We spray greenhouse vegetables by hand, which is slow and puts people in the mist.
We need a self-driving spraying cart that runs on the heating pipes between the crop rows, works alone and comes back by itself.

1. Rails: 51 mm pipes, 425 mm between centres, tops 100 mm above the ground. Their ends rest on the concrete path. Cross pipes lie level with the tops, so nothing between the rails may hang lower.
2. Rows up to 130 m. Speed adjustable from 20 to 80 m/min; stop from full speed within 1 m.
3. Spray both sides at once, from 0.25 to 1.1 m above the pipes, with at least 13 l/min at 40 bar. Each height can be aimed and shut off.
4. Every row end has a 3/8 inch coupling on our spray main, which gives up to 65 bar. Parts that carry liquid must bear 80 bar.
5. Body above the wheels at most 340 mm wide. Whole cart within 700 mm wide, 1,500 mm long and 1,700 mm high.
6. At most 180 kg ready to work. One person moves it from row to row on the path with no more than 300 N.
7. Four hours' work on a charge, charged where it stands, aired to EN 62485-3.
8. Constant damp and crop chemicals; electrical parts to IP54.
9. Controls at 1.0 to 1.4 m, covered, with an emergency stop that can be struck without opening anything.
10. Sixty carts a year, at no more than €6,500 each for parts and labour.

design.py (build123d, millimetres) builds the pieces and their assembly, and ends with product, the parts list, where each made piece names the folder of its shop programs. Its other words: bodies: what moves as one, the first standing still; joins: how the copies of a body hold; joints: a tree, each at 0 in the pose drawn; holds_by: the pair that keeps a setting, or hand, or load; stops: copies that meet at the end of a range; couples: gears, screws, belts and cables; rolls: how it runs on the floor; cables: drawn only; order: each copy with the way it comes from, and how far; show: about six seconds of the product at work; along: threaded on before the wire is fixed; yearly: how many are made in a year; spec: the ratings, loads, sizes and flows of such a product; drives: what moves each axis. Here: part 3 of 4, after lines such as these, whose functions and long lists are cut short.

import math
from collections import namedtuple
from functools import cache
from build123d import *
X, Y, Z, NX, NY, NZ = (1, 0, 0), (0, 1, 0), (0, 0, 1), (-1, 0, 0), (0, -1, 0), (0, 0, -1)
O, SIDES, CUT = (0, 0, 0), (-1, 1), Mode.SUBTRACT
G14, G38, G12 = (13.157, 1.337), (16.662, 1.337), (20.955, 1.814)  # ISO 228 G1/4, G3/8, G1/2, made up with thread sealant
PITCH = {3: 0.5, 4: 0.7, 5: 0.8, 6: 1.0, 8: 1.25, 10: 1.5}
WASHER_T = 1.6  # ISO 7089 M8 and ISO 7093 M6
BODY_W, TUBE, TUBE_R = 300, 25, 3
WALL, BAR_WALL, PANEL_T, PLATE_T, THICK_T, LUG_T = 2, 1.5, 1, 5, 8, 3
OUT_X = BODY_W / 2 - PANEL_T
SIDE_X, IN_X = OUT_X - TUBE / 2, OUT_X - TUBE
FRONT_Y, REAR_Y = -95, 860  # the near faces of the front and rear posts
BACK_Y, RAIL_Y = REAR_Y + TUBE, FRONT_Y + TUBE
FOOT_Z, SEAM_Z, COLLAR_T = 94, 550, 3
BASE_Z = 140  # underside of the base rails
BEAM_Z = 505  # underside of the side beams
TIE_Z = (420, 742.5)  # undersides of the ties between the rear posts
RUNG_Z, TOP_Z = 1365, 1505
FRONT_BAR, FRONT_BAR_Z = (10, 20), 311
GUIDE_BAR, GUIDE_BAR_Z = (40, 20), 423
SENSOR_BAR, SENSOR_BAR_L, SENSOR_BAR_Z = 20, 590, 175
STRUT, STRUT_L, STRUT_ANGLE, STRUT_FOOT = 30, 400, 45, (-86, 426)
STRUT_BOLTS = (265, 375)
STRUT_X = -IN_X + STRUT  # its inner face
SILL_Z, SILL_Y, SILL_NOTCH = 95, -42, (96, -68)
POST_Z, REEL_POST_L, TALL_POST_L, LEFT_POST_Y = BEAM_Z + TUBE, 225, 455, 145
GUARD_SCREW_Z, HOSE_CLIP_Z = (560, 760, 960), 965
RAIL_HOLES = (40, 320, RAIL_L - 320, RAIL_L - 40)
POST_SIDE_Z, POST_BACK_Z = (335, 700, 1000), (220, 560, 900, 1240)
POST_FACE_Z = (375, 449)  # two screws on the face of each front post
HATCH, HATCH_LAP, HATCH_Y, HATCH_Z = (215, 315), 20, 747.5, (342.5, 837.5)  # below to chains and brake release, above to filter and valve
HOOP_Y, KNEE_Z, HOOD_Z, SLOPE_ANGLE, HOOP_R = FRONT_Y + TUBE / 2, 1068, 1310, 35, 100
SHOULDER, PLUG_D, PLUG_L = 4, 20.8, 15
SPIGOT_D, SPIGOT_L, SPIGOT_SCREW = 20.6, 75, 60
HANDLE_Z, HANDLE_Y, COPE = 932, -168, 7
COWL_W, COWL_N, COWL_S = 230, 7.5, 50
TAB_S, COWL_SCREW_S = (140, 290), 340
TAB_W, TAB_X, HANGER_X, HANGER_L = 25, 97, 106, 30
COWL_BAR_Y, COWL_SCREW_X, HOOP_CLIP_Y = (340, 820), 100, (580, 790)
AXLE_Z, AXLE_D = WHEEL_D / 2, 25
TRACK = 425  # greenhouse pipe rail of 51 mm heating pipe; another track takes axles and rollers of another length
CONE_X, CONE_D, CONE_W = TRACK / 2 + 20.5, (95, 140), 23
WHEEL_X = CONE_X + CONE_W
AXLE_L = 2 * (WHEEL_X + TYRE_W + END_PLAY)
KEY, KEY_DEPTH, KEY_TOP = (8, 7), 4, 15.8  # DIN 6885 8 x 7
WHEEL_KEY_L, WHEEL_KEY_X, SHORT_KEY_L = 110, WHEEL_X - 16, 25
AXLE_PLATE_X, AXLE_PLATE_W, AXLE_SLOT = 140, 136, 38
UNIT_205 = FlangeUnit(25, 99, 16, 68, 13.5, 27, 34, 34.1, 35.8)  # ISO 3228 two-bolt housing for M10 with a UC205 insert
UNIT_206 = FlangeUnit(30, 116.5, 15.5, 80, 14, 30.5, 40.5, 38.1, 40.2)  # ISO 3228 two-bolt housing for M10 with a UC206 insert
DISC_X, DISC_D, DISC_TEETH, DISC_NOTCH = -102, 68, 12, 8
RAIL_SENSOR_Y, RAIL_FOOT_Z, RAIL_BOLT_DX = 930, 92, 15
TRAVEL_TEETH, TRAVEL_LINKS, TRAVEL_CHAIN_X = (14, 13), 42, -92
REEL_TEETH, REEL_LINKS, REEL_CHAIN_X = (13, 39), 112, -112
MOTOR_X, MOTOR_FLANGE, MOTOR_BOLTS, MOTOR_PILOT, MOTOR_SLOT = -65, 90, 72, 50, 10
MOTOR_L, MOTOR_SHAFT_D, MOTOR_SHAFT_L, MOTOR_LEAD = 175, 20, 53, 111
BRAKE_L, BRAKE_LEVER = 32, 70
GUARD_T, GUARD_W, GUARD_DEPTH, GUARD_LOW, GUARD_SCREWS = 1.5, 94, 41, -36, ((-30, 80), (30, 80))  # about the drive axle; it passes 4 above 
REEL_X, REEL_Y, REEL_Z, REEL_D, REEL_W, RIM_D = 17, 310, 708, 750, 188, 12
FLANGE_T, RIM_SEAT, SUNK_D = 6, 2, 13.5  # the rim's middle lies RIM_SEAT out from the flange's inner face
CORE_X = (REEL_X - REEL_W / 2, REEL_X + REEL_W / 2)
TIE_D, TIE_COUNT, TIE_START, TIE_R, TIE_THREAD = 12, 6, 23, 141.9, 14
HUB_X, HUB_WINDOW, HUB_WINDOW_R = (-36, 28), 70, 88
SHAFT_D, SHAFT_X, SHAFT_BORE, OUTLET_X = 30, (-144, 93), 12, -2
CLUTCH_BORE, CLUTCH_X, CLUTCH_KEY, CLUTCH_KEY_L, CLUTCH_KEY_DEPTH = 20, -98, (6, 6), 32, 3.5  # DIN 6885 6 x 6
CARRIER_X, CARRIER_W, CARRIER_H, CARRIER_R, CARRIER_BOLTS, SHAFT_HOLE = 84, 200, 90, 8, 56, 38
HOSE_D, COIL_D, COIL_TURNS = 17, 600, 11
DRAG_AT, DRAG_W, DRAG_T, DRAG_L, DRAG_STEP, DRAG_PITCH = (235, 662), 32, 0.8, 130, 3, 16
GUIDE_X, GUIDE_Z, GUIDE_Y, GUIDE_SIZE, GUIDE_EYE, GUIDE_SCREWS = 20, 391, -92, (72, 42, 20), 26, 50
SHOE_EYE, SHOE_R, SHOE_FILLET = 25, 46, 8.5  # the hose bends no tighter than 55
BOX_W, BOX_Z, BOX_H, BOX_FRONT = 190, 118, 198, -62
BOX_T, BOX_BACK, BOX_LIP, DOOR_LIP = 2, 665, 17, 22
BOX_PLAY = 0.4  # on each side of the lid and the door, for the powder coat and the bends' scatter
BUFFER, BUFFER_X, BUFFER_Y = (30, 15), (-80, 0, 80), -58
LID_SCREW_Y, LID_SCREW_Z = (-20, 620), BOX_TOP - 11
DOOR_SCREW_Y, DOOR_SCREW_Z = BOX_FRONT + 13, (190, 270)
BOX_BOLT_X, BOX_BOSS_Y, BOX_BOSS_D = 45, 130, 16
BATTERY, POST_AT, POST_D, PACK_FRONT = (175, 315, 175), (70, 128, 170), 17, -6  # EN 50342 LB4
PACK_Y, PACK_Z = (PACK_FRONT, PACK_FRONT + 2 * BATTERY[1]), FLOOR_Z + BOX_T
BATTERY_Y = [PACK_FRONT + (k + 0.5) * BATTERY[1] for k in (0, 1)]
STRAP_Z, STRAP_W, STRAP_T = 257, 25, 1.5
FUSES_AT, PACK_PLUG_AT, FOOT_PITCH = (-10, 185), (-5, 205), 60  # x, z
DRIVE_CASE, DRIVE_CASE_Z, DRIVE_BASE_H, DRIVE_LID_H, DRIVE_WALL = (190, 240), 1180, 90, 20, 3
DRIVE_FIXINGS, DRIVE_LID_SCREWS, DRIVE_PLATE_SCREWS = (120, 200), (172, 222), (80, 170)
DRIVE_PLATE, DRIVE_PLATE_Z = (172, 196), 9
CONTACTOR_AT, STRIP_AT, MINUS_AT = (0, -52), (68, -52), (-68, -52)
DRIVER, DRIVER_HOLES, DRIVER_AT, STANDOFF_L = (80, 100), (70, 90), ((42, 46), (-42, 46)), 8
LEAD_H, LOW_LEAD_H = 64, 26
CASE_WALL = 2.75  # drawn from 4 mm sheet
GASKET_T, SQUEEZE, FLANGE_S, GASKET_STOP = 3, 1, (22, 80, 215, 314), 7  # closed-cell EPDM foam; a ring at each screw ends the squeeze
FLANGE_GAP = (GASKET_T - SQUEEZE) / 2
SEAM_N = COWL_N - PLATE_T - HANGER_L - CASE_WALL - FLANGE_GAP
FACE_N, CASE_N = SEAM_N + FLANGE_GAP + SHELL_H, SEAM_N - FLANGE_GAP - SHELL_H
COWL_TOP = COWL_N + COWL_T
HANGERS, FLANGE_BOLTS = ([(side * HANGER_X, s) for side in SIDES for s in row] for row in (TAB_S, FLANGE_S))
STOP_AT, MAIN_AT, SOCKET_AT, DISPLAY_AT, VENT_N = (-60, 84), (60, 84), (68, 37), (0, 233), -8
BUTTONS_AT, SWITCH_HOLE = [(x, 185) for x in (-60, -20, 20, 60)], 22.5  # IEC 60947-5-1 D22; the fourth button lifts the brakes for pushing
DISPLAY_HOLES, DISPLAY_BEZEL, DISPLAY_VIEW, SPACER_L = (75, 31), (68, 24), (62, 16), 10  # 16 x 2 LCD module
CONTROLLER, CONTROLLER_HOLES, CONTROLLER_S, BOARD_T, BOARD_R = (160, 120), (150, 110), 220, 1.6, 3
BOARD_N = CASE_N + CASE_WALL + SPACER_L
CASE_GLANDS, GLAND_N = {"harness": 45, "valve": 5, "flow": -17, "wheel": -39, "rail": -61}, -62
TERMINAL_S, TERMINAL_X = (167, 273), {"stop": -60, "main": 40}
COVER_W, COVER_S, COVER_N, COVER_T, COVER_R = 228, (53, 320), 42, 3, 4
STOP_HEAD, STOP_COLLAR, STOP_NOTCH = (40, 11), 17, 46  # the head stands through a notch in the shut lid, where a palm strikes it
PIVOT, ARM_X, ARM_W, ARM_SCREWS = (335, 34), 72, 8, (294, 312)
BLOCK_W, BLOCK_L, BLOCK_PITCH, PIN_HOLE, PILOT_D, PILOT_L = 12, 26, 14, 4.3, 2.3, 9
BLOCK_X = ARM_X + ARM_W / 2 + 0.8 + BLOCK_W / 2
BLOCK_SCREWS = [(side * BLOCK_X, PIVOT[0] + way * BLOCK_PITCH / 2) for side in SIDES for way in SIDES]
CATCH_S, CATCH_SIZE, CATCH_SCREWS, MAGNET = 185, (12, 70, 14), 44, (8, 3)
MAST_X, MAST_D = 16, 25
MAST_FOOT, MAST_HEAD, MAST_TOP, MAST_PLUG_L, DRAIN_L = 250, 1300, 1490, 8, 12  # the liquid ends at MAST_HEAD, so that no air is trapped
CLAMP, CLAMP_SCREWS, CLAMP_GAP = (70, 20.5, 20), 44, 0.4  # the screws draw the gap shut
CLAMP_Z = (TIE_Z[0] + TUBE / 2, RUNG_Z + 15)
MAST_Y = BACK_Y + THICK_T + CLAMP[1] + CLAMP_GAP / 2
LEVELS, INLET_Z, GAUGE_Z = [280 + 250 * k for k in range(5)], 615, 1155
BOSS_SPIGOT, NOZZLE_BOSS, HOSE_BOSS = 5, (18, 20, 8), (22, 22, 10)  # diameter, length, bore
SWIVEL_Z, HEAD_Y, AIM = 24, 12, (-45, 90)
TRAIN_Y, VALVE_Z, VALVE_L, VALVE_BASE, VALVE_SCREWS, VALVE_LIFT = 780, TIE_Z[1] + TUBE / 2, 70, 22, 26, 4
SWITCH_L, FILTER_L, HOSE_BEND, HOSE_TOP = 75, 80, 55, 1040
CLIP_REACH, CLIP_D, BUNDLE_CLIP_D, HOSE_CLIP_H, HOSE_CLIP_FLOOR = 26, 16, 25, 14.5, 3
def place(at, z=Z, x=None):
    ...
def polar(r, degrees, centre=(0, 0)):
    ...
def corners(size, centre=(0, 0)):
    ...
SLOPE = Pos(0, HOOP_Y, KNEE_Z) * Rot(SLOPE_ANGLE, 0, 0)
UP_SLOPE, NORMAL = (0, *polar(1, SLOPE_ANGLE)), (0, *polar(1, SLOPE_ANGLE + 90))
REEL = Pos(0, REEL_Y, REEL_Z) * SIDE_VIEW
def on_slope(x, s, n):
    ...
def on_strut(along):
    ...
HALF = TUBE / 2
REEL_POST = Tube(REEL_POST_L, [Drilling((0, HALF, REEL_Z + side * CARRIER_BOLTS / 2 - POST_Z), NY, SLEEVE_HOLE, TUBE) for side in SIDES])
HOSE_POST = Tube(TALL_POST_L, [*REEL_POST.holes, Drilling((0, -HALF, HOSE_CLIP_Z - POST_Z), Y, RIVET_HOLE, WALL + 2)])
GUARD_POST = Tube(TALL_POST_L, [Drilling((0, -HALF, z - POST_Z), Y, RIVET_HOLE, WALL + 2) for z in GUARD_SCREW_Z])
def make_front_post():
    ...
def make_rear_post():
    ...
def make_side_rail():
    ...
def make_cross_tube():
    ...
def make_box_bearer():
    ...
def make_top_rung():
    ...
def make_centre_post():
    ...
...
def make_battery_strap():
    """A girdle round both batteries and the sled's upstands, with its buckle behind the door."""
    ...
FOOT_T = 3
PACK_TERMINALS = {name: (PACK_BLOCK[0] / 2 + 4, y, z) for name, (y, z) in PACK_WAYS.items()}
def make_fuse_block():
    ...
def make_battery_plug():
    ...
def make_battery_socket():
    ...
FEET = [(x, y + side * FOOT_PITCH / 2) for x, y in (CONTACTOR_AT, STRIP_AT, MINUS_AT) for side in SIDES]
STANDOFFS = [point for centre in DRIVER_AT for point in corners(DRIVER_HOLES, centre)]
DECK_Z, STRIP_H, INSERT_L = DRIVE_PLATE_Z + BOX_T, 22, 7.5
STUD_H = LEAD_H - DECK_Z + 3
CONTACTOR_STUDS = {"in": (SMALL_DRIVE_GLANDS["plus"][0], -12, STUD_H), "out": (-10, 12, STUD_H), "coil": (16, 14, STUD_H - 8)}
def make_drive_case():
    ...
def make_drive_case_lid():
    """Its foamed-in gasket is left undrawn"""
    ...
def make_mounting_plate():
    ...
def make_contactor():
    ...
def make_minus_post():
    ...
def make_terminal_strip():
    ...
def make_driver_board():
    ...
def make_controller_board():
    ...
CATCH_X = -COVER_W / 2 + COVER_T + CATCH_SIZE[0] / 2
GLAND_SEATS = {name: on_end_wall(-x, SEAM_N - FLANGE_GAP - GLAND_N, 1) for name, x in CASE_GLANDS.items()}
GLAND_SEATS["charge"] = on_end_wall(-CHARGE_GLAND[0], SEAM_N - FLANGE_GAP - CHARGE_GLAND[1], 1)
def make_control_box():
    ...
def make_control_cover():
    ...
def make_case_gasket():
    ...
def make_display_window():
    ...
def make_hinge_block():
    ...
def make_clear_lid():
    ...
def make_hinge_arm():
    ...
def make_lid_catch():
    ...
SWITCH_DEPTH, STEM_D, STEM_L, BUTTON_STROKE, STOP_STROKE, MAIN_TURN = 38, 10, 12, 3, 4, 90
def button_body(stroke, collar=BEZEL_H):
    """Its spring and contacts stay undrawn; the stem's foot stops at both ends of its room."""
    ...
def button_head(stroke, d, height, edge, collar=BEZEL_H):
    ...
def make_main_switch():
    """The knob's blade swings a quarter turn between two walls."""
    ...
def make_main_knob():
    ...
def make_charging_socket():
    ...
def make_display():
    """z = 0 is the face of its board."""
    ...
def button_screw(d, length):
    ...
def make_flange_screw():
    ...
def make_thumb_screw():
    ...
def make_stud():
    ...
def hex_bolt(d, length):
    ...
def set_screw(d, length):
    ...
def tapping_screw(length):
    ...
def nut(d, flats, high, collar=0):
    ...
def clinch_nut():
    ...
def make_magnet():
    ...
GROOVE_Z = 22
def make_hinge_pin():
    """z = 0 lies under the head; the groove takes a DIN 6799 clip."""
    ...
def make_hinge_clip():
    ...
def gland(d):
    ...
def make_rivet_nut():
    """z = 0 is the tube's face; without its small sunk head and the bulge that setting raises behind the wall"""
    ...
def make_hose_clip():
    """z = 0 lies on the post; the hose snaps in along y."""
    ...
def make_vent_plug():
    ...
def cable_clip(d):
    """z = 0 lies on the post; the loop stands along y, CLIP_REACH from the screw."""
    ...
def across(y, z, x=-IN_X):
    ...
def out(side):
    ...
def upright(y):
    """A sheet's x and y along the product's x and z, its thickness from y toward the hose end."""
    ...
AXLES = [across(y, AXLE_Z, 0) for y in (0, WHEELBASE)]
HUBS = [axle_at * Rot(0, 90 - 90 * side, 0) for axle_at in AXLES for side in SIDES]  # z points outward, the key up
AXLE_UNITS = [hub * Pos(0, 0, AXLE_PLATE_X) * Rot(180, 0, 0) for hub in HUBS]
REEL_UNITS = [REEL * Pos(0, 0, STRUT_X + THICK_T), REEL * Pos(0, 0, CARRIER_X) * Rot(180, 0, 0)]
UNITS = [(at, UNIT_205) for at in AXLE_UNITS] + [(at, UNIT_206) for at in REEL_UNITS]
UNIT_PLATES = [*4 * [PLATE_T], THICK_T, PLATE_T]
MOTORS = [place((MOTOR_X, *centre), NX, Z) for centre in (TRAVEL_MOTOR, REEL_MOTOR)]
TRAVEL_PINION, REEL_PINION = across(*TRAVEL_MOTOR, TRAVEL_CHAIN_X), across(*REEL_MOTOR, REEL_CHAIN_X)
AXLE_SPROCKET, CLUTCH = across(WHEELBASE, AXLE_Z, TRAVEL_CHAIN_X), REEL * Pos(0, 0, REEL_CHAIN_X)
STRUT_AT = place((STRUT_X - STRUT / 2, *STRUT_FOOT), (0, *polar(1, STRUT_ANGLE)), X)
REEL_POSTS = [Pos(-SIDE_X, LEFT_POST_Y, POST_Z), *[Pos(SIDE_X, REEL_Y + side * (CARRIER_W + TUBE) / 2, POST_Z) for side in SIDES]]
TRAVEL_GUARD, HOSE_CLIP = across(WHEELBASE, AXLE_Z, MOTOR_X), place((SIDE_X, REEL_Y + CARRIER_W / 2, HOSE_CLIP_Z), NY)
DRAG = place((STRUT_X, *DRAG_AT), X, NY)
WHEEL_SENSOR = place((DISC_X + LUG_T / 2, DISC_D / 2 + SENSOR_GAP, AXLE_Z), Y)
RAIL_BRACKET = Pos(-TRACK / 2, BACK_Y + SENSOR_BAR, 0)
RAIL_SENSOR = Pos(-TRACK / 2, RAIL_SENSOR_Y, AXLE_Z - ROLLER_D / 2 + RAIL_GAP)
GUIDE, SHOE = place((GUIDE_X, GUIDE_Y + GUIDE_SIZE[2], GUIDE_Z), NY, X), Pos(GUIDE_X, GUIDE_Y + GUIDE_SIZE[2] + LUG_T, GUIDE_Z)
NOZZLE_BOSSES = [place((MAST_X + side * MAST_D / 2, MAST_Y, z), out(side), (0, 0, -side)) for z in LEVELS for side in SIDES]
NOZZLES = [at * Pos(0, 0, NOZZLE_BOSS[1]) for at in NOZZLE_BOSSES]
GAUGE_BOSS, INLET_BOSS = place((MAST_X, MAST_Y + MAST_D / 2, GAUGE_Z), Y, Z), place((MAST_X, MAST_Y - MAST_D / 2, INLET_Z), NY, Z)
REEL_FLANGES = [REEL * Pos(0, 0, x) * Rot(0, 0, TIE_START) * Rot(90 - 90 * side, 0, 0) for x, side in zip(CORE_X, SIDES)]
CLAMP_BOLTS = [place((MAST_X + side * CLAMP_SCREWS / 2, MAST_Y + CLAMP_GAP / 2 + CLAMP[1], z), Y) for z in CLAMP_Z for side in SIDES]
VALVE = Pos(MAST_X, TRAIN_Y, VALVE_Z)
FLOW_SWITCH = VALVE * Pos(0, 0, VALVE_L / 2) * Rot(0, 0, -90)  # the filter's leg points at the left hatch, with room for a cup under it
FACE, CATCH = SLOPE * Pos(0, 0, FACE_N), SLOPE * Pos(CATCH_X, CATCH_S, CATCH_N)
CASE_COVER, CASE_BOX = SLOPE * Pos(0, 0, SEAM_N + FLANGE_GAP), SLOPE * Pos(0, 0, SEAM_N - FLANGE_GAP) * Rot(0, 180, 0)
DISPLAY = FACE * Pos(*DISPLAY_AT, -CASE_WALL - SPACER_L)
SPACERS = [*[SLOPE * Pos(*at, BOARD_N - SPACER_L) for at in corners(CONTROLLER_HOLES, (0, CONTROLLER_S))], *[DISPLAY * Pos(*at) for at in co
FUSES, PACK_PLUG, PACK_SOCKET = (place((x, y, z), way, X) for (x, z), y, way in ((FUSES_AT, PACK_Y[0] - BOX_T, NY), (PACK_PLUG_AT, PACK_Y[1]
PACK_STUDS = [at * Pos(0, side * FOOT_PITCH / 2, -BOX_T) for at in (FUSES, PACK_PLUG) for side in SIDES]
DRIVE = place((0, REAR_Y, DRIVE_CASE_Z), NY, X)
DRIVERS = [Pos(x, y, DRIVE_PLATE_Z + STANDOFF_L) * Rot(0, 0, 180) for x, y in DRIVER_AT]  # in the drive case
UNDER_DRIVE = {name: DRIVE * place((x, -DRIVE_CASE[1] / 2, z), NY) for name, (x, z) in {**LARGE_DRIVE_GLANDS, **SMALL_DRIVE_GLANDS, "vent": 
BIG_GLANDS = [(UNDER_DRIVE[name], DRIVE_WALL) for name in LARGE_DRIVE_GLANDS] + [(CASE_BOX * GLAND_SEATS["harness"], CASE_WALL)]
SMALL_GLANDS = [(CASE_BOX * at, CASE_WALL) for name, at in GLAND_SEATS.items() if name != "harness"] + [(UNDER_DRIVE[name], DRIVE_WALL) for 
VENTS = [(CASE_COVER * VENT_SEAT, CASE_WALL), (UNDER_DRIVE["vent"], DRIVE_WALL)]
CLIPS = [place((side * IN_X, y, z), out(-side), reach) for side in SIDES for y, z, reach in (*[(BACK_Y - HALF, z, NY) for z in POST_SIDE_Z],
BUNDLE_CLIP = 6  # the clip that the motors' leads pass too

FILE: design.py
PANEL_NUTS = [*[place((side * OUT_X, *at), out(side)) for side in SIDES for at in PANEL_SCREWS], *[place((side * SIDE_X, BACK_Y, z), Y) for side in SIDES for z in POST_BACK_Z]]
GUARD_NUTS = [place((-SIDE_X, LEFT_POST_Y - HALF, z), NY) for z in GUARD_SCREW_Z]
FACE_NUTS = [place((side * SIDE_X, FRONT_Y, z), NY) for side in SIDES for z in POST_FACE_Z]
HATCHES = [place((side * BODY_W / 2, HATCH_Y, z), out(side)) for z in HATCH_Z for side in SIDES]
HATCH_NUTS = [hatch * Pos(*at) for hatch in HATCHES for at in HATCH_SCREWS]
RIVET_NUTS = [*PANEL_NUTS, *CLIPS, *GUARD_NUTS, HOSE_CLIP, *FACE_NUTS, *HATCH_NUTS]
BOSS_BOLTS = [place((side * (BOX_W / 2 - BOX_T), BOX_BOSS_Y, BASE_Z + HALF), out(-side)) for side in SIDES]
LID_SCREWS = [place((side * (BOX_W / 2 + BOX_PLAY + BOX_T), y, LID_SCREW_Z), out(side)) for side in SIDES for y in LID_SCREW_Y]
DOOR_SCREWS = [place((side * BOX_W / 2, DOOR_SCREW_Y, z), out(side)) for side in SIDES for z in DOOR_SCREW_Z]
FOOT_SCREWS = [*[DRIVE * Pos(x, y, DECK_Z + FOOT_T) for x, y in FEET], *[PACK_SOCKET * Pos(0, side * FOOT_PITCH / 2, FOOT_T) for side in SIDES]]
TONGUE_SCREWS = [Pos(*at, PACK_Z) for at in SLED_SCREWS]
BOX_BOLTS = [place((side * BOX_BOLT_X, BOX_BACK - BOX_T, BASE_Z + HALF), NY) for side in SIDES]
RAIL_BOLTS = [RAIL_BRACKET * place((side * RAIL_BOLT_DX, LUG_T, SENSOR_BAR_Z), Y) for side in SIDES]
STRUT_SCREWS = [place((-IN_X, *on_strut(along)), NX) for along in STRUT_BOLTS]
POST_SCREWS = [*[place((SIDE_X, REEL_Y + side * (CARRIER_W / 2 + TUBE), REEL_Z + way * CARRIER_BOLTS / 2), (0, side, 0)) for side in SIDES for way in SIDES],
               *[place((side * SIDE_X, BACK_Y, HOOD_Z), Y) for side in SIDES]]
HINGE_PINS = [SLOPE * place((side * (BLOCK_X + BLOCK_W / 2), *PIVOT), out(-side), NY) for side in SIDES]
MOTOR_SCREWS = [at * Pos(x, y, PLATE_T) for at in MOTORS for x, y in corners((MOTOR_BOLTS, MOTOR_BOLTS))]
COUPLING_AT = (56, -1080, 14)


def behind(at, thickness):
    """The far side of a wall, facing away."""
    return at * Pos(0, 0, -thickness) * Rot(180, 0, 0)


SEALED_SCREWS = [*[behind(at, CASE_WALL) for at in SPACERS[:4]], *[at * Pos(0, 0, SPACER_L + CASE_WALL) for at in SPACERS[4:]]]


def radial(at, r, z):
    return at * place((r, 0, z), X)


if __name__ == "__main__":
    front_post, rear_post, side_rail, cross_tube, box_boss = make_front_post(), make_rear_post(), make_side_rail(), make_cross_tube(), make_box_boss()
    axle_plate, clamp_plate, cap, strut_cap, collar = make_axle_plate(), make_clamp_plate(), tube_cap(TUBE), tube_cap(STRUT), make_post_collar()
    spigot, hoop_plug, cowl_tab, cowl_bar, side_panel = make_hoop_spigot(), make_hoop_plug(), make_cowl_tab(), make_cowl_bar(), make_side_panel()
    roller_core, tread, axle_spacer, hatch, case_bar = make_roller_core(), make_roller_tread(), make_axle_spacer(), make_hatch(), make_case_bar()
    cone, centre, tyre, end_washer = make_guide_cone(), make_wheel_centre(), make_tyre(), make_end_washer()
    wheel_key, housing_205, ring_205, housing_206, ring_206 = parallel_key(KEY, WHEEL_KEY_L), bearing_housing(UNIT_205), bearing_ring(UNIT_205), bearing_housing(UNIT_206), bearing_ring(UNIT_206)
    reel_hub, tie_bar, flange, rim = make_reel_hub(), make_tie_bar(), make_reel_flange(), make_flange_rim()
    nozzle_boss, clamp_half, nozzle_body, nozzle_head = make_nozzle_boss(), make_mast_clamp(), make_nozzle_body(), make_nozzle_head()
    buffer, battery, driver, arm, button, clip = make_rubber_buffer(), make_battery(), make_driver_board(), make_hinge_arm(), button_body(BUTTON_STROKE), cable_clip(CLIP_D)
    washer, clamp_washer, standoff, clinch = ring(16, 8.4, WASHER_T), ring(18, 6.4, WASHER_T), ring(STANDOFF_HOLE, 3, STANDOFF_L), clinch_nut()
    hinge_block, hinge_pin, e_clip, magnet, rivet_nut, sealing_washer = make_hinge_block(), make_hinge_pin(), make_hinge_clip(), make_magnet(), make_rivet_nut(), ring(7, 3.2, 0.5)
    button_cap, vent_plug, gasket_stop = button_head(BUTTON_STROKE, 22, 3, 1.5), make_vent_plug(), ring(GASKET_STOP, 4.3, GASKET_T - SQUEEZE)
    flange_screw, thumb_screw, press_stud = make_flange_screw(), make_thumb_screw(), make_stud()
    strut_sleeve, post_sleeve, bush, bar_cap = make_strut_sleeve(), make_post_sleeve(), make_threaded_bush(), tube_cap(SENSOR_BAR, BAR_WALL)
    assembly = Compound(children=[
        *[Pos(side * SIDE_X, HOOP_Y, FOOT_Z) * front_post for side in SIDES],  # Front post
        *[Pos(side * SIDE_X, REAR_Y + HALF, BASE_Z) * rear_post for side in SIDES],  # Rear post
        *[place((side * SIDE_X, RAIL_Y if side > 0 else REAR_Y, z + HALF), (0, side, 0), out(side)) * side_rail for z in (BASE_Z, BEAM_Z) for side in SIDES],  # Side rail
        *[across(REAR_Y + HALF, z + HALF) * cross_tube for z in (BASE_Z, *TIE_Z, RUNG_Z)],  # Cross tube
        across(BOX_BACK + HALF, BASE_Z + HALF) * make_box_bearer(),  # Box bearer-1
        across(REAR_Y + HALF, TOP_Z - HALF, -OUT_X) * make_top_rung(),  # Top rung-1
        Pos(0, REAR_Y + HALF, RUNG_Z + TUBE) * make_centre_post(),  # Centre post-1
        REEL_POSTS[0] * make_guard_post(),  # Guard post-1
        REEL_POSTS[1] * make_reel_post(),  # Reel post-1
        REEL_POSTS[2] * make_hose_post(),  # Hose post-1
        STRUT_AT * make_strut(),  # Strut-1
        across(FRONT_Y + GUIDE_BAR[0] / 2, GUIDE_BAR_Z, STRUT_X) * make_guide_bar(),  # Guide bar-1
        across(FRONT_Y + FRONT_BAR[0] / 2, FRONT_BAR_Z) * make_front_bar(),  # Front bar-1
        across(BACK_Y + SENSOR_BAR / 2, SENSOR_BAR_Z, -SENSOR_BAR_L / 2) * make_sensor_bar(),  # Sensor bar-1
        Pos(0, 0, SILL_Z) * make_sill_plate(),  # Sill plate-1
        *[hub * Pos(0, 0, AXLE_PLATE_X) * axle_plate for hub in HUBS],  # Axle plate
        across(0, 0, MOTOR_X - PLATE_T) * make_motor_plate(),  # Motor plate-1
        place((MAST_X - VALVE_BASE, REAR_Y, VALVE_Z), NX, NY) * make_valve_plate(),  # Valve plate-1
        place((-AXLE_PLATE_X - PLATE_T, AXLE_PLATE_W / 2, AXLE_Z), Y, X) * make_sensor_lug(),  # Sensor lug-1
        place((GUIDE_X, GUIDE_Y + GUIDE_SIZE[2], GUIDE_BAR_Z - GUIDE_BAR[1] / 2), Y, NZ) * make_guide_lug(),  # Guide lug-1
        *[place((MAST_X, BACK_Y, z), Y, X) * clamp_plate for z in CLAMP_Z],  # Clamp plate
        *[DRIVE * Pos(0, side * DRIVE_FIXINGS[1] / 2, -LUG_T) * case_bar for side in SIDES],  # Case bar
        *[behind(at, 0) * strut_sleeve for at in STRUT_SCREWS],  # Strut sleeve
        *[behind(at, 0) * post_sleeve for at in POST_SCREWS],  # Post sleeve
        *[behind(at, wall) * bush for bolts, wall in ((BOX_BOLTS, BOX_T), (RAIL_BOLTS, LUG_T)) for at in bolts],  # Threaded bush
        *[behind(at, BOX_T) * box_boss for at in BOSS_BOLTS],  # Box boss
        *[place((side * OUT_X, REAR_Y + HALF, TOP_Z - HALF), out(side)) * cap for side in SIDES],  # Tube cap
        *[at * Pos(0, 0, post.length) * cap for at, post in zip(REEL_POSTS, (GUARD_POST, REEL_POST, HOSE_POST))],  # Tube cap
        *[at * strut_cap for at in (behind(STRUT_AT, 0), STRUT_AT * Pos(0, 0, STRUT_L))],  # Strut cap
        *[place((side * SENSOR_BAR_L / 2, BACK_Y + SENSOR_BAR / 2, SENSOR_BAR_Z), out(side)) * bar_cap for side in SIDES],  # Bar cap
        *[Pos(side * SIDE_X, HOOP_Y, SEAM_Z - COLLAR_T) * collar for side in SIDES],  # Post collar
        Pos(-SIDE_X, 0, 0) * make_left_hoop(),  # Left hoop-1
        Pos(SIDE_X, 0, 0) * make_right_hoop(),  # Right hoop-1
        Pos(0, HOOP_Y, HANDLE_Z) * make_handle(),  # Handle-1
        *[Pos(side * SIDE_X, HOOP_Y, SEAM_Z - SPIGOT_L) * spigot for side in SIDES],  # Hoop spigot
        *[place((side * SIDE_X, REAR_Y, HOOD_Z), NY) * hoop_plug for side in SIDES],  # Hoop plug
        *[SLOPE * place((side * TAB_ROOT, s, COWL_N - PLATE_T), Z, out(-side)) * cowl_tab for side in SIDES for s in TAB_S],  # Cowl tab
        *[Pos(0, y, HOOD_Z + COWL_N - PLATE_T) * cowl_bar for y in COWL_BAR_Y],  # Cowl bar
        SLOPE * Pos(0, 0, COWL_N - PLATE_T) * make_hinge_bar(),  # Hinge bar-1
        SLOPE * make_cowl(),  # Cowl-1
        *[across(0, 0, x) * side_panel for x in (-BODY_W / 2, OUT_X)],  # Side panel
        *[at * hatch for at in HATCHES],  # Hatch
        upright(BACK_Y + PANEL_T) * make_rear_panel(),  # Rear panel-1
        AXLES[0] * make_idler_axle(),  # Idler axle-1
        AXLES[1] * make_drive_axle(),  # Drive axle-1
        *[at * housing_205 for at in AXLE_UNITS],  # Axle bearing housing
        *[at * ring_205 for at in AXLE_UNITS],  # Axle bearing ring
        *[hub * Pos(0, AXLE_D / 2 - KEY_DEPTH, WHEEL_KEY_X) * wheel_key for hub in HUBS],  # Wheel key
        *[hub * Pos(0, 0, RING_X) * axle_spacer for hub in HUBS],  # Axle spacer
        *[hub * roller_core for hub in HUBS],  # Roller core
        *[hub * tread for hub in HUBS],  # Roller tread
        *[hub * Pos(0, 0, CONE_X) * cone for hub in HUBS],  # Guide cone
        *[hub * Pos(0, 0, WHEEL_X) * centre for hub in HUBS],  # Wheel centre
        *[hub * Pos(0, 0, WHEEL_X) * tyre for hub in HUBS],  # Tyre
        *[hub * Pos(0, 0, AXLE_L / 2) * end_washer for hub in HUBS],  # End washer
        *[hub * Pos(0, 0, AXLE_L / 2 + LUG_T) * hex_bolt(10, 25) for hub in HUBS],  # Wheel bolt, thread lock
        AXLES[0] * Pos(0, 0, DISC_X) * make_pulse_disc(),  # Pulse disc-1
        AXLES[0] * Pos(0, 0, DISC_X) * make_disc_hub(),  # Disc hub-1
        radial(AXLES[0], AXLE_D / 2 + 4, DISC_X + DISC_HUB_HOLE.at[2]) * set_screw(4, 4),  # Disc set screw, thread lock-1
        WHEEL_SENSOR * proximity_sensor(12, 55),  # Wheel sensor-1
        *[place((DISC_X + LUG_T / 2, AXLE_PLATE_W / 2 + y, AXLE_Z), Y) * nut(12, 17, 4) for y in (-4, LUG_T)],  # Wheel sensor nut
        RAIL_BRACKET * make_sensor_bracket(),  # Sensor bracket-1
        RAIL_SENSOR * proximity_sensor(18, 55),  # Rail sensor-1

        *[Pos(-TRACK / 2, RAIL_SENSOR_Y, RAIL_FOOT_Z + z) * nut(18, 24, 4) for z in (-4, LUG_T)],  # Rail sensor nut
        MOTORS[0] * gearmotor_case(90, BRAKE_LEVER),  # Travel motor-1
        across(*TRAVEL_MOTOR, MOTOR_X) * Rot(0, 180, 0) * gearmotor_shaft(),  # Travel motor shaft-1
        MOTORS[1] * gearmotor_case(76),  # Reel motor-1
        across(*REEL_MOTOR, MOTOR_X) * Rot(0, 180, 0) * gearmotor_shaft(),  # Reel motor shaft-1
        TRAVEL_PINION * sprocket(TRAVEL_TEETH[0], TRAVEL_PHASE[0], MOTOR_SHAFT_D, CLUTCH_KEY, -1),  # Travel pinion-1
        AXLE_SPROCKET * sprocket(TRAVEL_TEETH[1], TRAVEL_PHASE[1], AXLE_D, KEY, 1),  # Axle sprocket-1
        REEL_PINION * sprocket(REEL_TEETH[0], REEL_PHASE[0], MOTOR_SHAFT_D, CLUTCH_KEY, 1),  # Reel pinion-1
        AXLES[1] * Pos(0, AXLE_D / 2 - KEY_DEPTH, SPROCKET_KEY_X) * parallel_key(KEY, SHORT_KEY_L),  # Sprocket key-1
        across(0, 0, TRAVEL_CHAIN_X) * chain(TRAVEL_ROLLERS),  # Travel chain-1
        across(0, 0, REEL_CHAIN_X) * chain(REEL_ROLLERS),  # Reel chain-1
        TRAVEL_GUARD * make_travel_guard(),  # Travel guard-1
        upright(LEFT_POST_Y - HALF) * make_reel_guard(),  # Reel guard-1
        CLUTCH * make_clutch_hub(),  # Slip clutch-1
        CLUTCH * make_clutch_sprocket(),  # Clutch sprocket-1
        REEL * Pos(0, CLUTCH_BORE / 2 - CLUTCH_KEY_DEPTH, CLUTCH_KEY_X) * parallel_key(CLUTCH_KEY, CLUTCH_KEY_L),  # Clutch key-1
        REEL * make_reel_shaft(),  # Reel shaft-1
        REEL * make_reel_elbow(),  # Reel elbow-1
        REEL * place(ELBOW[-1], TAIL_WAY, Z) * make_hose_boss(),  # Hose boss-1
        *[REEL * Pos(0, 0, x) * reel_hub for x in HUB_X],  # Reel hub
        *[REEL * Pos(*at, CORE_X[0]) * tie_bar for at in TIES],  # Tie bar
        REEL * Pos(0, 0, CORE_X[0]) * Rot(0, 0, TIE_START + 180 / TIE_COUNT) * make_reel_core(),  # Reel core-1
        *[at * flange for at in REEL_FLANGES],  # Reel flange
        *[at * Pos(0, 0, RIM_SEAT) * rim for at in REEL_FLANGES],  # Flange rim
        REEL * make_wound_hose(),  # Wound hose-1
        *[at * housing_206 for at in REEL_UNITS],  # Reel bearing housing
        *[at * ring_206 for at in REEL_UNITS],  # Reel bearing ring
        across(0, 0, STRUT_X) * make_left_carrier(),  # Left carrier-1
        REEL * make_right_carrier(),  # Right carrier-1
        DRAG * make_drag_spring(),  # Drag spring-1
        DRAG * Pos(0, PAD_SCREWS[0][1], DRAG_STEP) * make_drag_pad(),  # Drag pad-1
        GUIDE * make_hose_guide(),  # Hose guide-1
        SHOE * make_hose_shoe(),  # Hose shoe-1
        place(COUPLING_AT, NY) * make_hose_coupling(),  # Hose coupling-1
        REEL * Pos(0, 0, SHAFT_X[1]) * make_union_rotor(),  # Union rotor-1
        REEL * Pos(0, 0, SHAFT_X[1]) * make_union_body(),  # Union body-1
        Pos() * hose(FEED_HOSE, (G12, G12)),  # Feed hose-1
        HOSE_CLIP * make_hose_clip(),  # Hose clip-1
        Pos() * hose(MAST_HOSE, (G12, G38)),  # Mast hose-1
        FLOW_SWITCH * Pos(0, 0, SWITCH_L) * make_line_filter(),  # Line filter-1
        FLOW_SWITCH * make_flow_switch(),  # Flow switch-1
        VALVE * make_valve_body(),  # Solenoid valve-1
        VALVE * make_valve_plunger(),  # Valve plunger-1
        Pos(MAST_X, MAST_Y, MAST_FOOT) * make_mast(),  # Mast-1
        Pos(MAST_X, MAST_Y, MAST_HEAD - MAST_PLUG_L) * make_mast_plug(),  # Mast plug-1
        Pos(MAST_X, MAST_Y, MAST_HEAD + SHOULDER) * make_mast_top(),  # Mast top-1
        Pos(MAST_X, MAST_Y, MAST_TOP) * make_mast_cap(),  # Mast cap-1
        Pos(MAST_X, MAST_Y, MAST_FOOT - DRAIN_L) * make_drain_boss(),  # Drain boss-1
        place((MAST_X, MAST_Y, MAST_FOOT - DRAIN_L), NZ) * make_drain_plug(),  # Drain plug-1
        *[at * nozzle_boss for at in (*NOZZLE_BOSSES, GAUGE_BOSS)],  # Nozzle boss
        INLET_BOSS * make_inlet_boss(),  # Inlet boss-1
        *[at * nozzle_body for at in NOZZLES],  # Nozzle body
        *[at * Pos(0, 0, SWIVEL_Z) * nozzle_head for at in NOZZLES],  # Nozzle head
        GAUGE_BOSS * Pos(0, 0, NOZZLE_BOSS[1]) * make_pressure_gauge(),  # Pressure gauge-1
        *[Pos(MAST_X, MAST_Y, z - CLAMP[2] / 2) * Rot(0, 0, turn) * clamp_half for turn in (180, 0) for z in CLAMP_Z],  # Mast clamp
        CLAMP_BOLTS[3] * Pos(0, 0, WASHER_T) * make_star_knob(),  # Star knob-1
        Pos() * make_battery_tray(),  # Battery tray-1
        Pos() * make_box_wall(),  # Box wall-1
        Pos() * make_box_door(),  # Box door-1
        Pos() * make_box_lid(),  # Box lid-1
        *[Pos(x, BUFFER_Y, SILL_Z + THICK_T) * buffer for x in BUFFER_X],  # Rubber buffer
        Pos() * make_battery_sled(),  # Battery sled-1
        *[Pos(0, y, PACK_Z) * battery for y in BATTERY_Y],  # Battery
        Pos(0, sum(PACK_Y) / 2, STRAP_Z) * make_battery_strap(),  # Battery strap-1
        FUSES * make_fuse_block(),  # Fuse block-1
        PACK_PLUG * make_battery_plug(),  # Battery plug-1
        PACK_SOCKET * make_battery_socket(),  # Battery socket-1
        DRIVE * make_drive_case(),  # Drive case-1
        DRIVE * Pos(0, 0, DRIVE_BASE_H + DRIVE_LID_H) * Rot(180, 0, 0) * make_drive_case_lid(),  # Drive case lid-1
        DRIVE * Pos(0, 0, DRIVE_PLATE_Z) * make_mounting_plate(),  # Mounting plate-1
        DRIVE * Pos(*CONTACTOR_AT, DECK_Z) * make_contactor(),  # Contactor-1
        DRIVE * Pos(*STRIP_AT, DECK_Z) * make_terminal_strip(),  # Terminal strip-1
        DRIVE * Pos(*MINUS_AT, DECK_Z) * make_minus_post(),  # Minus post-1
        *[DRIVE * at * driver for at in DRIVERS],  # Driver board
        CASE_BOX * make_control_box(),  # Control box-1
        SLOPE * Pos(0, CONTROLLER_S, BOARD_N) * make_controller_board(),  # Controller board-1
        SLOPE * Pos(0, 0, SEAM_N - GASKET_T / 2) * make_case_gasket(),  # Case gasket-1
        *[SLOPE * Pos(*at, SEAM_N - FLANGE_GAP) * gasket_stop for at in (*HANGERS, *FLANGE_BOLTS)],  # Gasket stop
        CASE_COVER * make_control_cover(),  # Control cover-1
        FACE * Pos(*DISPLAY_AT, -CASE_WALL - COVER_T) * make_display_window(),  # Display window-1
        FACE * Pos(*STOP_AT) * button_body(STOP_STROKE, STOP_COLLAR),  # Emergency stop button-1
        FACE * Pos(*STOP_AT) * button_head(STOP_STROKE, *STOP_HEAD, 6, STOP_COLLAR),  # Emergency stop head-1
        FACE * Pos(*MAIN_AT) * make_main_switch(),  # Main switch-1
        FACE * Pos(*MAIN_AT) * make_main_knob(),  # Main switch knob-1
        *[FACE * Pos(*at) * button for at in BUTTONS_AT],  # Push button
        *[FACE * Pos(*at) * button_cap for at in BUTTONS_AT],  # Button cap
        FACE * Pos(*SOCKET_AT) * make_charging_socket(),  # Charging socket-1
        DISPLAY * make_display(),  # Display-1
        SLOPE * make_clear_lid(),  # Clear lid-1
        *[SLOPE * Pos(side * ARM_X, 0, 0) * arm for side in SIDES],  # Hinge arm
        *[SLOPE * Pos(side * BLOCK_X, 0, 0) * hinge_block for side in SIDES],  # Hinge block
        *[at * hinge_pin for at in HINGE_PINS],  # Hinge pin
        *[at * Pos(0, 0, GROOVE_Z) * e_clip for at in HINGE_PINS],  # Hinge clip
        CATCH * make_lid_catch(),  # Lid catch-1
        *[at * magnet for at in (SLOPE * Pos(CATCH_X, CATCH_S, COWL_TOP), CATCH)],  # Magnet
        *[at * vent_plug for at, _ in VENTS],  # Vent plug
        *[at * gland(16) for at, _ in BIG_GLANDS],  # Large gland
        *[at * gland(12) for at, _ in SMALL_GLANDS],  # Small gland
        *[behind(at, wall) * nut(16, 19, 4) for at, wall in (*BIG_GLANDS, (FACE * Pos(*SOCKET_AT), CASE_WALL))],  # Large gland nut
        *[behind(at, wall) * nut(12, 15, 4) for at, wall in (*SMALL_GLANDS, *VENTS)],  # Small gland nut
        *[behind(FACE * Pos(*at), CASE_WALL) * nut(22, 25, 4) for at in (STOP_AT, MAIN_AT, *BUTTONS_AT)],  # Switch nut
        *[at * clip for k, at in enumerate(CLIPS) if k != BUNDLE_CLIP],  # Cable clip
        CLIPS[BUNDLE_CLIP] * cable_clip(BUNDLE_CLIP_D),  # Bundle clip-1
        *[at * Pos(side * unit.bolts / 2, 0, -plate) * Rot(180, 0, 0) * hex_bolt(10, 35) for (at, unit), plate in zip(UNITS, UNIT_PLATES) for side in SIDES],  # Bearing bolt
        *[at * Pos(side * unit.bolts / 2, 0, unit.ear_t) * nut(10, 16, 8.4, 3) for at, unit in UNITS for side in SIDES],  # Bearing nut
        *[radial(at * Rot(0, 0, 90), unit.bore / 2 + 6, unit.height - 4.5) * set_screw(6, 6) for at, unit in UNITS],  # Bearing set screw, thread lock
        *[radial(at, d / 2 + 8, z) * set_screw(6, 8) for at, d, z in ((AXLE_SPROCKET, AXLE_D, SET_SCREW_Z), (TRAVEL_PINION, MOTOR_SHAFT_D, -SET_SCREW_Z), (REEL_PINION, MOTOR_SHAFT_D, SET_SCREW_Z), (CLUTCH, CLUTCH_BORE, CLUTCH_SCREW_Z))],  # Hub set screw, thread lock
        *[at * washer for at in (*MOTOR_SCREWS, *STRUT_SCREWS)],  # Washer
        *[at * Pos(0, 0, WASHER_T) * hex_bolt(8, 20) for at in MOTOR_SCREWS],  # Motor bolt, thread lock
        *[at * Pos(0, 0, WASHER_T) * hex_bolt(8, 40) for at in STRUT_SCREWS],  # Frame bolt, thread lock
        *[at * hex_bolt(8, 40) for at in POST_SCREWS],  # Frame bolt, thread lock
        *[behind(at, TUBE + PLATE_T) * nut(8, 13, 6.8, 2.4) for at in POST_SCREWS[:4]],  # Frame nut
        *[at * Pos(hole.at) * flange_screw for at in REEL_FLANGES for hole in FLANGE_SCREWS],  # Flange screw, thread lock
        *[place((side * SIDE_X, RAIL_Y, SEAM_Z - SPIGOT_SCREW), Y) * button_screw(6, 12) for side in SIDES],  # Spigot screw, thread lock
        *[at * button_screw(6, 12) for at in (*BOX_BOLTS, *RAIL_BOLTS, *BOSS_BOLTS)],  # Bracket screw, thread lock
        *[at * clamp_washer for at in CLAMP_BOLTS],  # Clamp washer
        *[at * Pos(0, 0, WASHER_T) * button_screw(6, 50) for at in CLAMP_BOLTS[:3]],  # Clamp screw
        *[GUIDE * Pos(side * GUIDE_SCREWS / 2, 0, GUIDE_SIZE[2]) * button_screw(5, 50) for side in SIDES],  # Guide screw
        *[SHOE * place((side * GUIDE_SCREWS / 2, GUIDE_SIZE[2], 0), Y) * nut(5, 8, 4.7, 1.5) for side in SIDES],  # Guide nut
        *[VALVE * place((-VALVE_BASE - PLATE_T, side * VALVE_SCREWS / 2, 0), NX) * button_screw(5, 12) for side in SIDES],  # Valve screw, thread lock
        *[at * rivet_nut for at in RIVET_NUTS],  # Rivet nut
        *[at * Pos(0, 0, PANEL_T) * button_screw(4, 10) for at in PANEL_NUTS],  # Panel screw, thread lock
        *[at * Pos(0, 0, PANEL_T) * button_screw(4, 10) for at in HATCH_NUTS[:8]],  # Hatch screw
        *[at * Pos(0, 0, PANEL_T) * thumb_screw for at in HATCH_NUTS[8:]],  # Thumb screw
        *[at * button_screw(4, 8) for at in FACE_NUTS],  # Post screw
        *[at * Pos(0, 0, 2) * button_screw(4, 10) for at in CLIPS],  # Clip screw, thread lock
        HOSE_CLIP * Pos(0, 0, HOSE_CLIP_FLOOR) * button_screw(4, 10),  # Clip screw, thread lock-11
        *[at * Pos(0, 0, LUG_T) * button_screw(4, 10) for at in GUARD_NUTS],  # Guard screw, thread lock
        *[Pos(side * COWL_SCREW_X, y, HOOD_Z + COWL_TOP) * button_screw(4, 8) for side in SIDES for y in COWL_BAR_Y],  # Sheet screw, thread lock
        *[TRAVEL_GUARD * Pos(*at, GUARD_T) * button_screw(4, 8) for at in GUARD_SCREWS],  # Sheet screw, thread lock
        SLOPE * Pos(0, COWL_SCREW_S, COWL_TOP) * button_screw(4, 8),  # Sheet screw, thread lock-7
        *[at * button_screw(4, 8) for at in (*FOOT_SCREWS, *LID_SCREWS, *DOOR_SCREWS, *TONGUE_SCREWS)],  # Box screw
        *[behind(at, FOOT_T + BOX_T) * clinch for at in FOOT_SCREWS],  # Clinch nut
        *[behind(at, 2 * BOX_T + BOX_PLAY) * clinch for at in (*LID_SCREWS, *DOOR_SCREWS)],  # Clinch nut
        *[behind(at, 2 * BOX_T) * clinch for at in TONGUE_SCREWS],  # Clinch nut
        *[at * press_stud for at in PACK_STUDS],  # Stud
        *[at * Pos(0, 0, BOX_T + FOOT_T) * nut(4, 7, 3.2, 1.8) for at in PACK_STUDS],  # Stud nut
        *[behind(DRIVE * Pos(*at), LUG_T) * button_screw(5, 10) for at in corners(DRIVE_FIXINGS)],  # Drive case screw
        *[DRIVE * Pos(*at, DECK_Z) * button_screw(4, 8) for at in corners(DRIVE_PLATE_SCREWS)],  # Plate screw
        *[DRIVE * Pos(*at, DRIVE_BASE_H + DRIVE_LID_H) * button_screw(4, 30) for at in corners(DRIVE_LID_SCREWS)],  # Drive lid screw
        *[place((STRUT_X - DRAG_T, *at), NX) * button_screw(4, 8) for at in DRAG_SCREWS],  # Spring screw, thread lock
        *[SLOPE * Pos(*at, COWL_N - PLATE_T - HANGER_L) * nut(4, 7, HANGER_L) for at in HANGERS],  # Hanger
        *[SLOPE * Pos(*at, COWL_TOP) * button_screw(4, 16) for at in HANGERS],  # Case screw, nylon patch
        *[CASE_BOX * Pos(-x, s, CASE_WALL) * button_screw(4, 16) for x, s in HANGERS],  # Case screw, nylon patch
        *[CASE_COVER * Pos(*at, CASE_WALL) * button_screw(4, 16) for at in FLANGE_BOLTS],  # Case screw, nylon patch
        *[CASE_BOX * Pos(-x, s, CASE_WALL) * nut(4, 7, 3.2, 1.8) for x, s in FLANGE_BOLTS],  # Case nut
        *[DRIVE * Pos(*at, DRIVE_PLATE_Z) * standoff for at in STANDOFFS],  # Standoff
        *[at * nut(3, 5.5, SPACER_L) for at in SPACERS],  # Board spacer
        *[DRIVE * Pos(*at, DRIVE_PLATE_Z + STANDOFF_L + BOARD_T) * button_screw(3, 6) for at in STANDOFFS],  # Board screw
        *[at * Pos(0, 0, SPACER_L + BOARD_T) * button_screw(3, 6) for at in SPACERS[:4]],  # Board screw
        *[behind(at, BOARD_T) * button_screw(3, 6) for at in SPACERS[4:]],  # Board screw
        *[at * sealing_washer for at in SEALED_SCREWS],  # Sealing washer
        *[at * Pos(0, 0, 0.5) * button_screw(3, 8) for at in SEALED_SCREWS],  # Spacer screw
        *[behind(SLOPE * Pos(*at, COWL_N), PLATE_T) * tapping_screw(13) for at in BLOCK_SCREWS],  # Hinge screw
        *[SLOPE * Pos(side * ARM_X, s, COVER_N + COVER_T) * tapping_screw(9.5) for side in SIDES for s in ARM_SCREWS],  # Tapping screw
        *[CATCH * place((-CATCH_SIZE[0] / 2 - COVER_T, side * CATCH_SCREWS / 2, CATCH_SIZE[2] / 2), NX) * tapping_screw(9.5) for side in SIDES],  # Tapping screw
        *[behind(DRAG * Pos(*at, DRAG_STEP), DRAG_T) * tapping_screw(6.5) for at in PAD_SCREWS],  # Pad screw
    ])


# ================================================================ the product
STEEL, BLACK, GREY, ALUMINIUM = "stainless steel", "black plastic", "#a9b1ba paint", "aluminium 5052-H32"
S304, S316 = "stainless steel 304", "stainless steel 316"


def made(material, finish, *names, **more):
    return {name: {"folder": name.lower().replace(" ", "_"), "material": material, "finish": finish, **more} for name in names}


def bought(what, material, finish, grams, *threads, **more):
    return {"bought": what, "material": material, "finish": finish, "grams": grams, **({"threads": list(threads)} if threads else {}), **more}


def fastener(size):
    return {"bought": size, "material": S304, "finish": STEEL}


def thread(male, size, at, along, length):
    d, pitch = size if isinstance(size, tuple) else (size, PITCH[size])
    return {"male": male, "d": d, "pitch": pitch, "from": list(at), "to": list(Vector(at) + Vector(along) * length)}


def set_thread(bore_d, outer_d, z, way=X):
    return thread(False, 6, Vector(way) * outer_d / 2 + Vector(0, 0, z), minus(way), (outer_d - bore_d) / 2)


def lock_nut(d, pitch, flats):
    return {"bought": f"lock nut M{d}x{pitch:g}, {flats} across flats, 4 high", "material": "brass C360", "finish": "nickel", "threads": [thread(False, (d, pitch), O, Z, 4)]}


def spacer(d, length):
    return {"bought": f"hexagon spacer M{d} x {length}, tapped through", "material": S304, "finish": STEEL, "threads": [thread(False, d, O, Z, length)]}


def n(name, *numbers):
    return [f"{name}-{k}" for k in numbers]


def span(name, first, last):
    return n(name, *range(first, last + 1))


def joined(how, one, *others):
    return [[one, other, how] for other in others]


def paired(how, these, those):
    return [[a, b, how] for a, b in zip(these, those)]


def put(copies, way=None, travel=60, **more):
    return {"put": [copies] if isinstance(copies, str) else copies, **({"from": list(way), "travel": travel} if way else {}), **more}


def both(left, right, travel=60):
    return [put(left, NX, travel), put(right, X, travel)]


def group(name, *steps):
    return {"group": name, "steps": list(steps)}


def minus(way):
    return tuple(-v for v in way)


def way_of(at):
    return tuple(Plane(at).z_dir)


def cable(d, colour, *points, radius=None):
    """A cable on the frame from corner to corner, each corner rounded."""
    points, radius = [Vector(point) for point in points], radius or 3.3 * d
    ways = [(b - a).normalized() for a, b in zip(points, points[1:])]
    stations = [(points[0], ways[0])]
    for corner, before, after in zip(points[1:], ways, ways[1:]):
        half = math.radians(before.get_angle(after)) / 2
        if half > 0.01:
            reach, rise = radius * math.tan(half), radius / math.cos(half) - radius
            stations += [(corner - before * reach, before), (corner + (after - before).normalized() * rise, (before + after).normalized()), (corner + after * reach, after)]
    stations.append((points[-1], ways[-1]))
    return {"d": d, "finish": colour + " rubber", "through": [["frame", [round(v, 2) for v in at], [round(v, 4) for v in way]] for at, way in stations]}


def through_gland(name):
    """Out of the control box, and level under the cowl."""
    inside, outside = (spot(CASE_BOX * GLAND_SEATS[name], 0, 0, z) for z in (-20, 80))
    return inside, outside, (outside[0], 420, outside[2])


def leaving(name):
    """From a plug on the controller."""
    return on_slope(CASE_GLANDS[name], TERMINAL_S[1], GLAND_N), *through_gland(name)


def climbing(x, lane, low):
    """Through the clips on a hoop and down the rear post; the loop between lets the control box slide out for service."""
    top, foot, down, up = HOOD_Z - CLIP_REACH + lane, HOOD_Z - 170 + lane, HOOP_CLIP_Y[0] + 60 + lane, HOOP_CLIP_Y[1] - 60 - lane
    return (x, HOOP_CLIP_Y[0] - 50, top), (x, down, top), (x, down, foot), (x, up, foot), (x, up, top), (x, LOOP_Y + lane, top), (x, LOOP_Y + lane, low)


def spot(at, *point):
    return tuple((at * Pos(*point)).position)


def in_drive(*points):
    return [spot(DRIVE, *point) for point in points]


def stud(centre, at):
    return centre[0] + at[0], centre[1] + at[1], DECK_Z + at[2]


def bridge(a, b, z):
    """From terminal to terminal in the drive case, over what stands between."""
    return in_drive(a, (*a[:2], z), (*b[:2], z), b)


def lug_on(at):
    return spot(DRIVE, *at[:2], LEAD_H)


def down_to(at):
    return lug_on(at), spot(DRIVE, *at)


def driver_plug(k, at, dx=0):
    return spot(DRIVERS[k], at[0] + dx, at[1], BOARD_T + 2)


def strip_way(x, y):
    return stud(STRIP_AT, (x, y, STRIP_H))


def pack_lead(at, name, x, z):
    """From a terminal of the fuse block or plug up to the batteries' shoulder."""
    start = spot(at, *PACK_TERMINALS[name])
    return start, (x, *start[1:]), (x, start[1], z)


def lane(name, z):
    """A lead's place in the clips on the right rear post."""
    return LOOP_X + LANES[name][0], LOOP_Y + LANES[name][1], z


def from_socket(name, way):
    start, corner = spot(PACK_SOCKET, *PACK_TERMINALS[way]), lane(name, 0)
    return start, (corner[0], *start[1:]), lane(name, start[2])


def from_motor(k, name, reach, level):
    start = spot(MOTORS[k], reach, 0, -MOTOR_LEAD)
    return start, (*start[:2], level), lane(name, level)


def to_drive(name, z):
    """Off the post at that height, and up through its gland."""
    return lane(name, z), spot(UNDER_DRIVE[name], 0, 0, 60)


def panel_lead(at, name):
    return on_slope(*at, FACE_N - SWITCH_DEPTH), on_slope(*at, -64), on_slope(TERMINAL_X[name], 145, -64), on_slope(TERMINAL_X[name], TERMINAL_S[0], -64)


LOOP_X, LOOP_Y, BUNDLE = IN_X - CLIP_D / 2 - 2, BACK_Y - HALF - CLIP_REACH, 2.4
LANES = {"harness": (-3.2, 0), "charge": (4.6, 0), "plus": (-1.5, -4.4), "minus": (-1.5, 4.4), "logic": (-5.6, 0), "travel": (-11, 4.6), "reel": (-11, -4.6)}
POSTS = [(POST_AT[0], y + side * POST_AT[1], PACK_Z + POST_AT[2] - 7) for y in BATTERY_Y for side in SIDES]  # plus, minus, plus, minus

RELAY, MINUS = {k: stud(CONTACTOR_AT, at) for k, at in CONTACTOR_STUDS.items()}, stud(MINUS_AT, (0, 0, STUD_H))
FLOW_PLUG, VALVE_PLUG = tuple((FLOW_SWITCH * Pos(FLOW_LEAD)).position), tuple((VALVE * Pos(VALVE_LEAD)).position)
WHEEL_PLUG, RAIL_PLUG = (tuple((at * Pos(0, 0, 55)).position) for at in (WHEEL_SENSOR, RAIL_SENSOR))
ON_RAIL, SHOE_BEND = BASE_Z + TUBE + 2.5, SHOE_R + HOSE_D / 2 + 0.5
SHOE_CORNER = (GUIDE_X, SHOE.position.Y + GUIDE_SIZE[2] + SHOE_BEND, GUIDE_Z + SHOE_TOP - SHOE_BEND)
HOSE_START = polar((COIL_D + HOSE_D) / 2 + 0.5, 170, (REEL_Y, REEL_Z))


def beside(post, way):
    return post[0], post[1] + way * POST_D / 2, post[2]


def axle_group(name, axle_copy, first, *middle):
    left, right = first, first + 1
    return group(name, put(axle_copy), *middle,
                 *both([f"Axle bearing housing-{left}", f"Axle bearing ring-{left}"], [f"Axle bearing housing-{right}", f"Axle bearing ring-{right}"], 220),
                 put(n("Bearing set screw, thread lock", left, right), NZ, 20))


def turning(first):
    return [f"{name}-{k}" for k in (first, first + 1) for name in ("Axle bearing ring", "Bearing set screw, thread lock", "Wheel key", "Axle spacer", "Roller core", "Roller tread", "Guide cone", "Wheel centre", "Tyre", "End washer", "Wheel bolt, thread lock")]


TRAVEL_UNIT = "brushed DC motor 24 V 350 W 3000 rpm with 10:1 gearhead, suppression capacitors and spring-applied brake 2 N m 13 W with hand release, IP54"
REEL_UNIT = "brushed DC motor 24 V 200 W 3000 rpm with 12:1 gearhead, suppression capacitors and spring-applied brake 1 N m 9 W, IP54"
AXLE_BEARING, REEL_BEARING = "sealed stainless two-bolt flange ball bearing unit 25 mm, ISO 3228", "sealed stainless two-bolt flange ball bearing unit 30 mm, ISO 3228"
FLOOR_WHEEL, SLIP_CLUTCH = "polyurethane wheel 200 x 50 on a keyed nylon centre", "friction torque limiter, set to 16 N m, with sprocket 08B-1 39 teeth"
UNION, SOLENOID = "elbow rotary union G1/2, 100 bar, FKM seals", "pilot-operated piston solenoid valve G1/2, 24 V 14 W, 1 to 100 bar, normally closed, IP65"
NOZZLE = "swivel nozzle holder G1/4, 80 bar, with O-ring friction, shut-off, strainer, anti-drip valve and a ceramic tip of ISO 10625 size 01"
STOP_BUTTON, MAIN_SWITCH = "emergency stop button 22 mm, latching, normally closed, 24 V 5 A, IP65", "rotary main switch 22 mm with detents, 24 V 10 A, IP65"
PUSH_BUTTON, PANEL_THREAD = "push button 22 mm with return spring, normally open, 24 V, IP65", thread(True, (22, 1), O, NZ, 16)
Control = namedtuple("Control", "joint type at travel fixed moving")
CONTROLS = [Control("emergency stop", "slide", STOP_AT, [-STOP_STROKE, 0], "Emergency stop button-1", "Emergency stop head-1"),
            Control("main switch", "hinge", MAIN_AT, [0, MAIN_TURN], "Main switch-1", "Main switch knob-1"),
            *[Control(f"button {k}", "slide", at, [-BUTTON_STROKE, 0], f"Push button-{k}", f"Button cap-{k}") for k, at in enumerate(BUTTONS_AT, 1)]]
MOTOR_THREADS = [thread(False, 8, (*at, 0), NZ, 14) for at in corners((MOTOR_BOLTS, MOTOR_BOLTS))]
NOZZLE_NAMES = [f"{hand} nozzle {level + 1}" for level in range(len(LEVELS)) for hand in ("left", "right")]
LEFT, RIGHT = range(1, 11, 2), range(2, 11, 2)
INWARD = minus(NORMAL)
HOOPS, SIDE_PANELS, POSTS_BY_REEL = ["Left hoop-1", "Right hoop-1"], n("Side panel", 1, 2), ["Guard post-1", "Reel post-1", "Hose post-1"]
RIVET_HOSTS = [*[host for k in (1, 2) for host in len(HOOP_SCREWS) * [HOOPS[k - 1]] + len(POST_SIDE_Z) * [f"Rear post-{k}"] + len(RAIL_HOLES) * n("Side rail", k, k + 2)],
               *[f"Rear post-{k}" for k in (1, 2) for _ in POST_BACK_Z],
               *[host for k in (1, 2) for host in len(POST_SIDE_Z) * [f"Rear post-{k}"] + len(HOOP_CLIP_Y) * [HOOPS[k - 1]]],
               *len(GUARD_SCREW_Z) * ["Guard post-1"], "Hose post-1", *[f"Front post-{k}" for k in (1, 2) for _ in POST_FACE_Z],
               *[panel for _ in HATCH_Z for panel in SIDE_PANELS for _ in HATCH_SCREWS]]


def setting_rivet_nuts(hosts):
    """One step for each side that they are set from."""
    sides = {}
    for k, (at, host) in enumerate(zip(RIVET_NUTS, RIVET_HOSTS), 1):
        if host in hosts:
            sides.setdefault(tuple(round(v) for v in way_of(at)), []).append(f"Rivet nut-{k}")
    return [put(copies, way, 15) for way, copies in sides.items()]


product = {
    "name": "Greenhouse pipe-rail spraying robot",
    "yearly": 60,
    "pieces": {
        **made(S304, STEEL, "Front post", "Rear post", "Side rail", "Cross tube", "Box bearer", "Top rung", "Centre post", "Reel post", "Hose post", "Guard post", "Strut", "Guide bar", "Front bar", "Sensor bar",
               "Sill plate", "Axle plate", "Motor plate", "Valve plate", "Sensor lug", "Guide lug", "Clamp plate", "Left hoop", "Right hoop", "Handle", "Hoop spigot", "Hoop plug",
               "Cowl tab", "Cowl bar", "Hinge bar", "Cowl", "Rear panel", "Idler axle", "Drive axle", "End washer", "Pulse disc", "Disc hub", "Sensor bracket",
               "Post sleeve", "Strut sleeve", "Threaded bush", "Box boss", "Travel guard", "Reel hub", "Tie bar", "Reel core", "Left carrier", "Right carrier", "Case bar", "Hatch", "Axle spacer"),
        **made(S316, STEEL, "Reel shaft", "Reel elbow", "Mast", "Mast plug", "Mast top", "Drain boss", "Nozzle boss", "Inlet boss", "Hose boss"),
        **made(ALUMINIUM, "anodised aluminium", "Reel flange"),
        **made("aluminium 6063-T6", "anodised aluminium", "Flange rim"),
        **made(ALUMINIUM, "aluminium", "Mounting plate"),
        **made("stainless spring steel 301", STEEL, "Drag spring", flexible=True),
        **made("TPU", "#6e3a30 plastic", "Roller tread"),
        **made("PA6", "#d5d9de plastic", "Roller core", "Guide cone"),
        **made("acetal (POM)", BLACK, "Post collar", "Drag pad", "Mast clamp", "Reel guard"),
        **made("HDPE", BLACK, "Hose guide", "Hose shoe"),
        **made(ALUMINIUM, GREY, "Battery tray", "Box wall", "Box door", "Box lid", "Battery sled", "Side panel"),
        **made("ASA", "#dfe0db plastic", "Control box", "Control cover"),
        **made("PA12", "#3c4046 plastic", "Hinge arm", "Hinge block", "Lid catch"),
        **made("PC", "clear", "Clear lid", "Display window"),
        **made("foam", "light grey rubber", "Case gasket"),
        **made("FR4", "green", "Controller board", "Driver board"),
        "Tube cap": bought("ribbed plug for square tube 25 x 2", "LDPE", BLACK, 4),
        "Strut cap": bought("ribbed plug for square tube 30 x 2", "LDPE", BLACK, 5),
        "Bar cap": bought("ribbed plug for square tube 20 x 1.5", "LDPE", BLACK, 3),
        "Mast cap": bought("ribbed plug for round tube 25 x 2", "LDPE", BLACK, 3),
        "Drain plug": bought("hexagon screw plug G3/8 with captive FKM seal, DIN 910", S316, STEEL, 40, thread(True, G38, O, NZ, 12)),
        "Axle bearing housing": bought(AXLE_BEARING, S304, STEEL, 480),
        "Axle bearing ring": bought(AXLE_BEARING, "stainless steel 420", STEEL, 110, set_thread(UNIT_205.bore, UNIT_205.ring_d, UNIT_205.height - 4.5, Y)),
        "Reel bearing housing": bought(REEL_BEARING, S304, STEEL, 720),
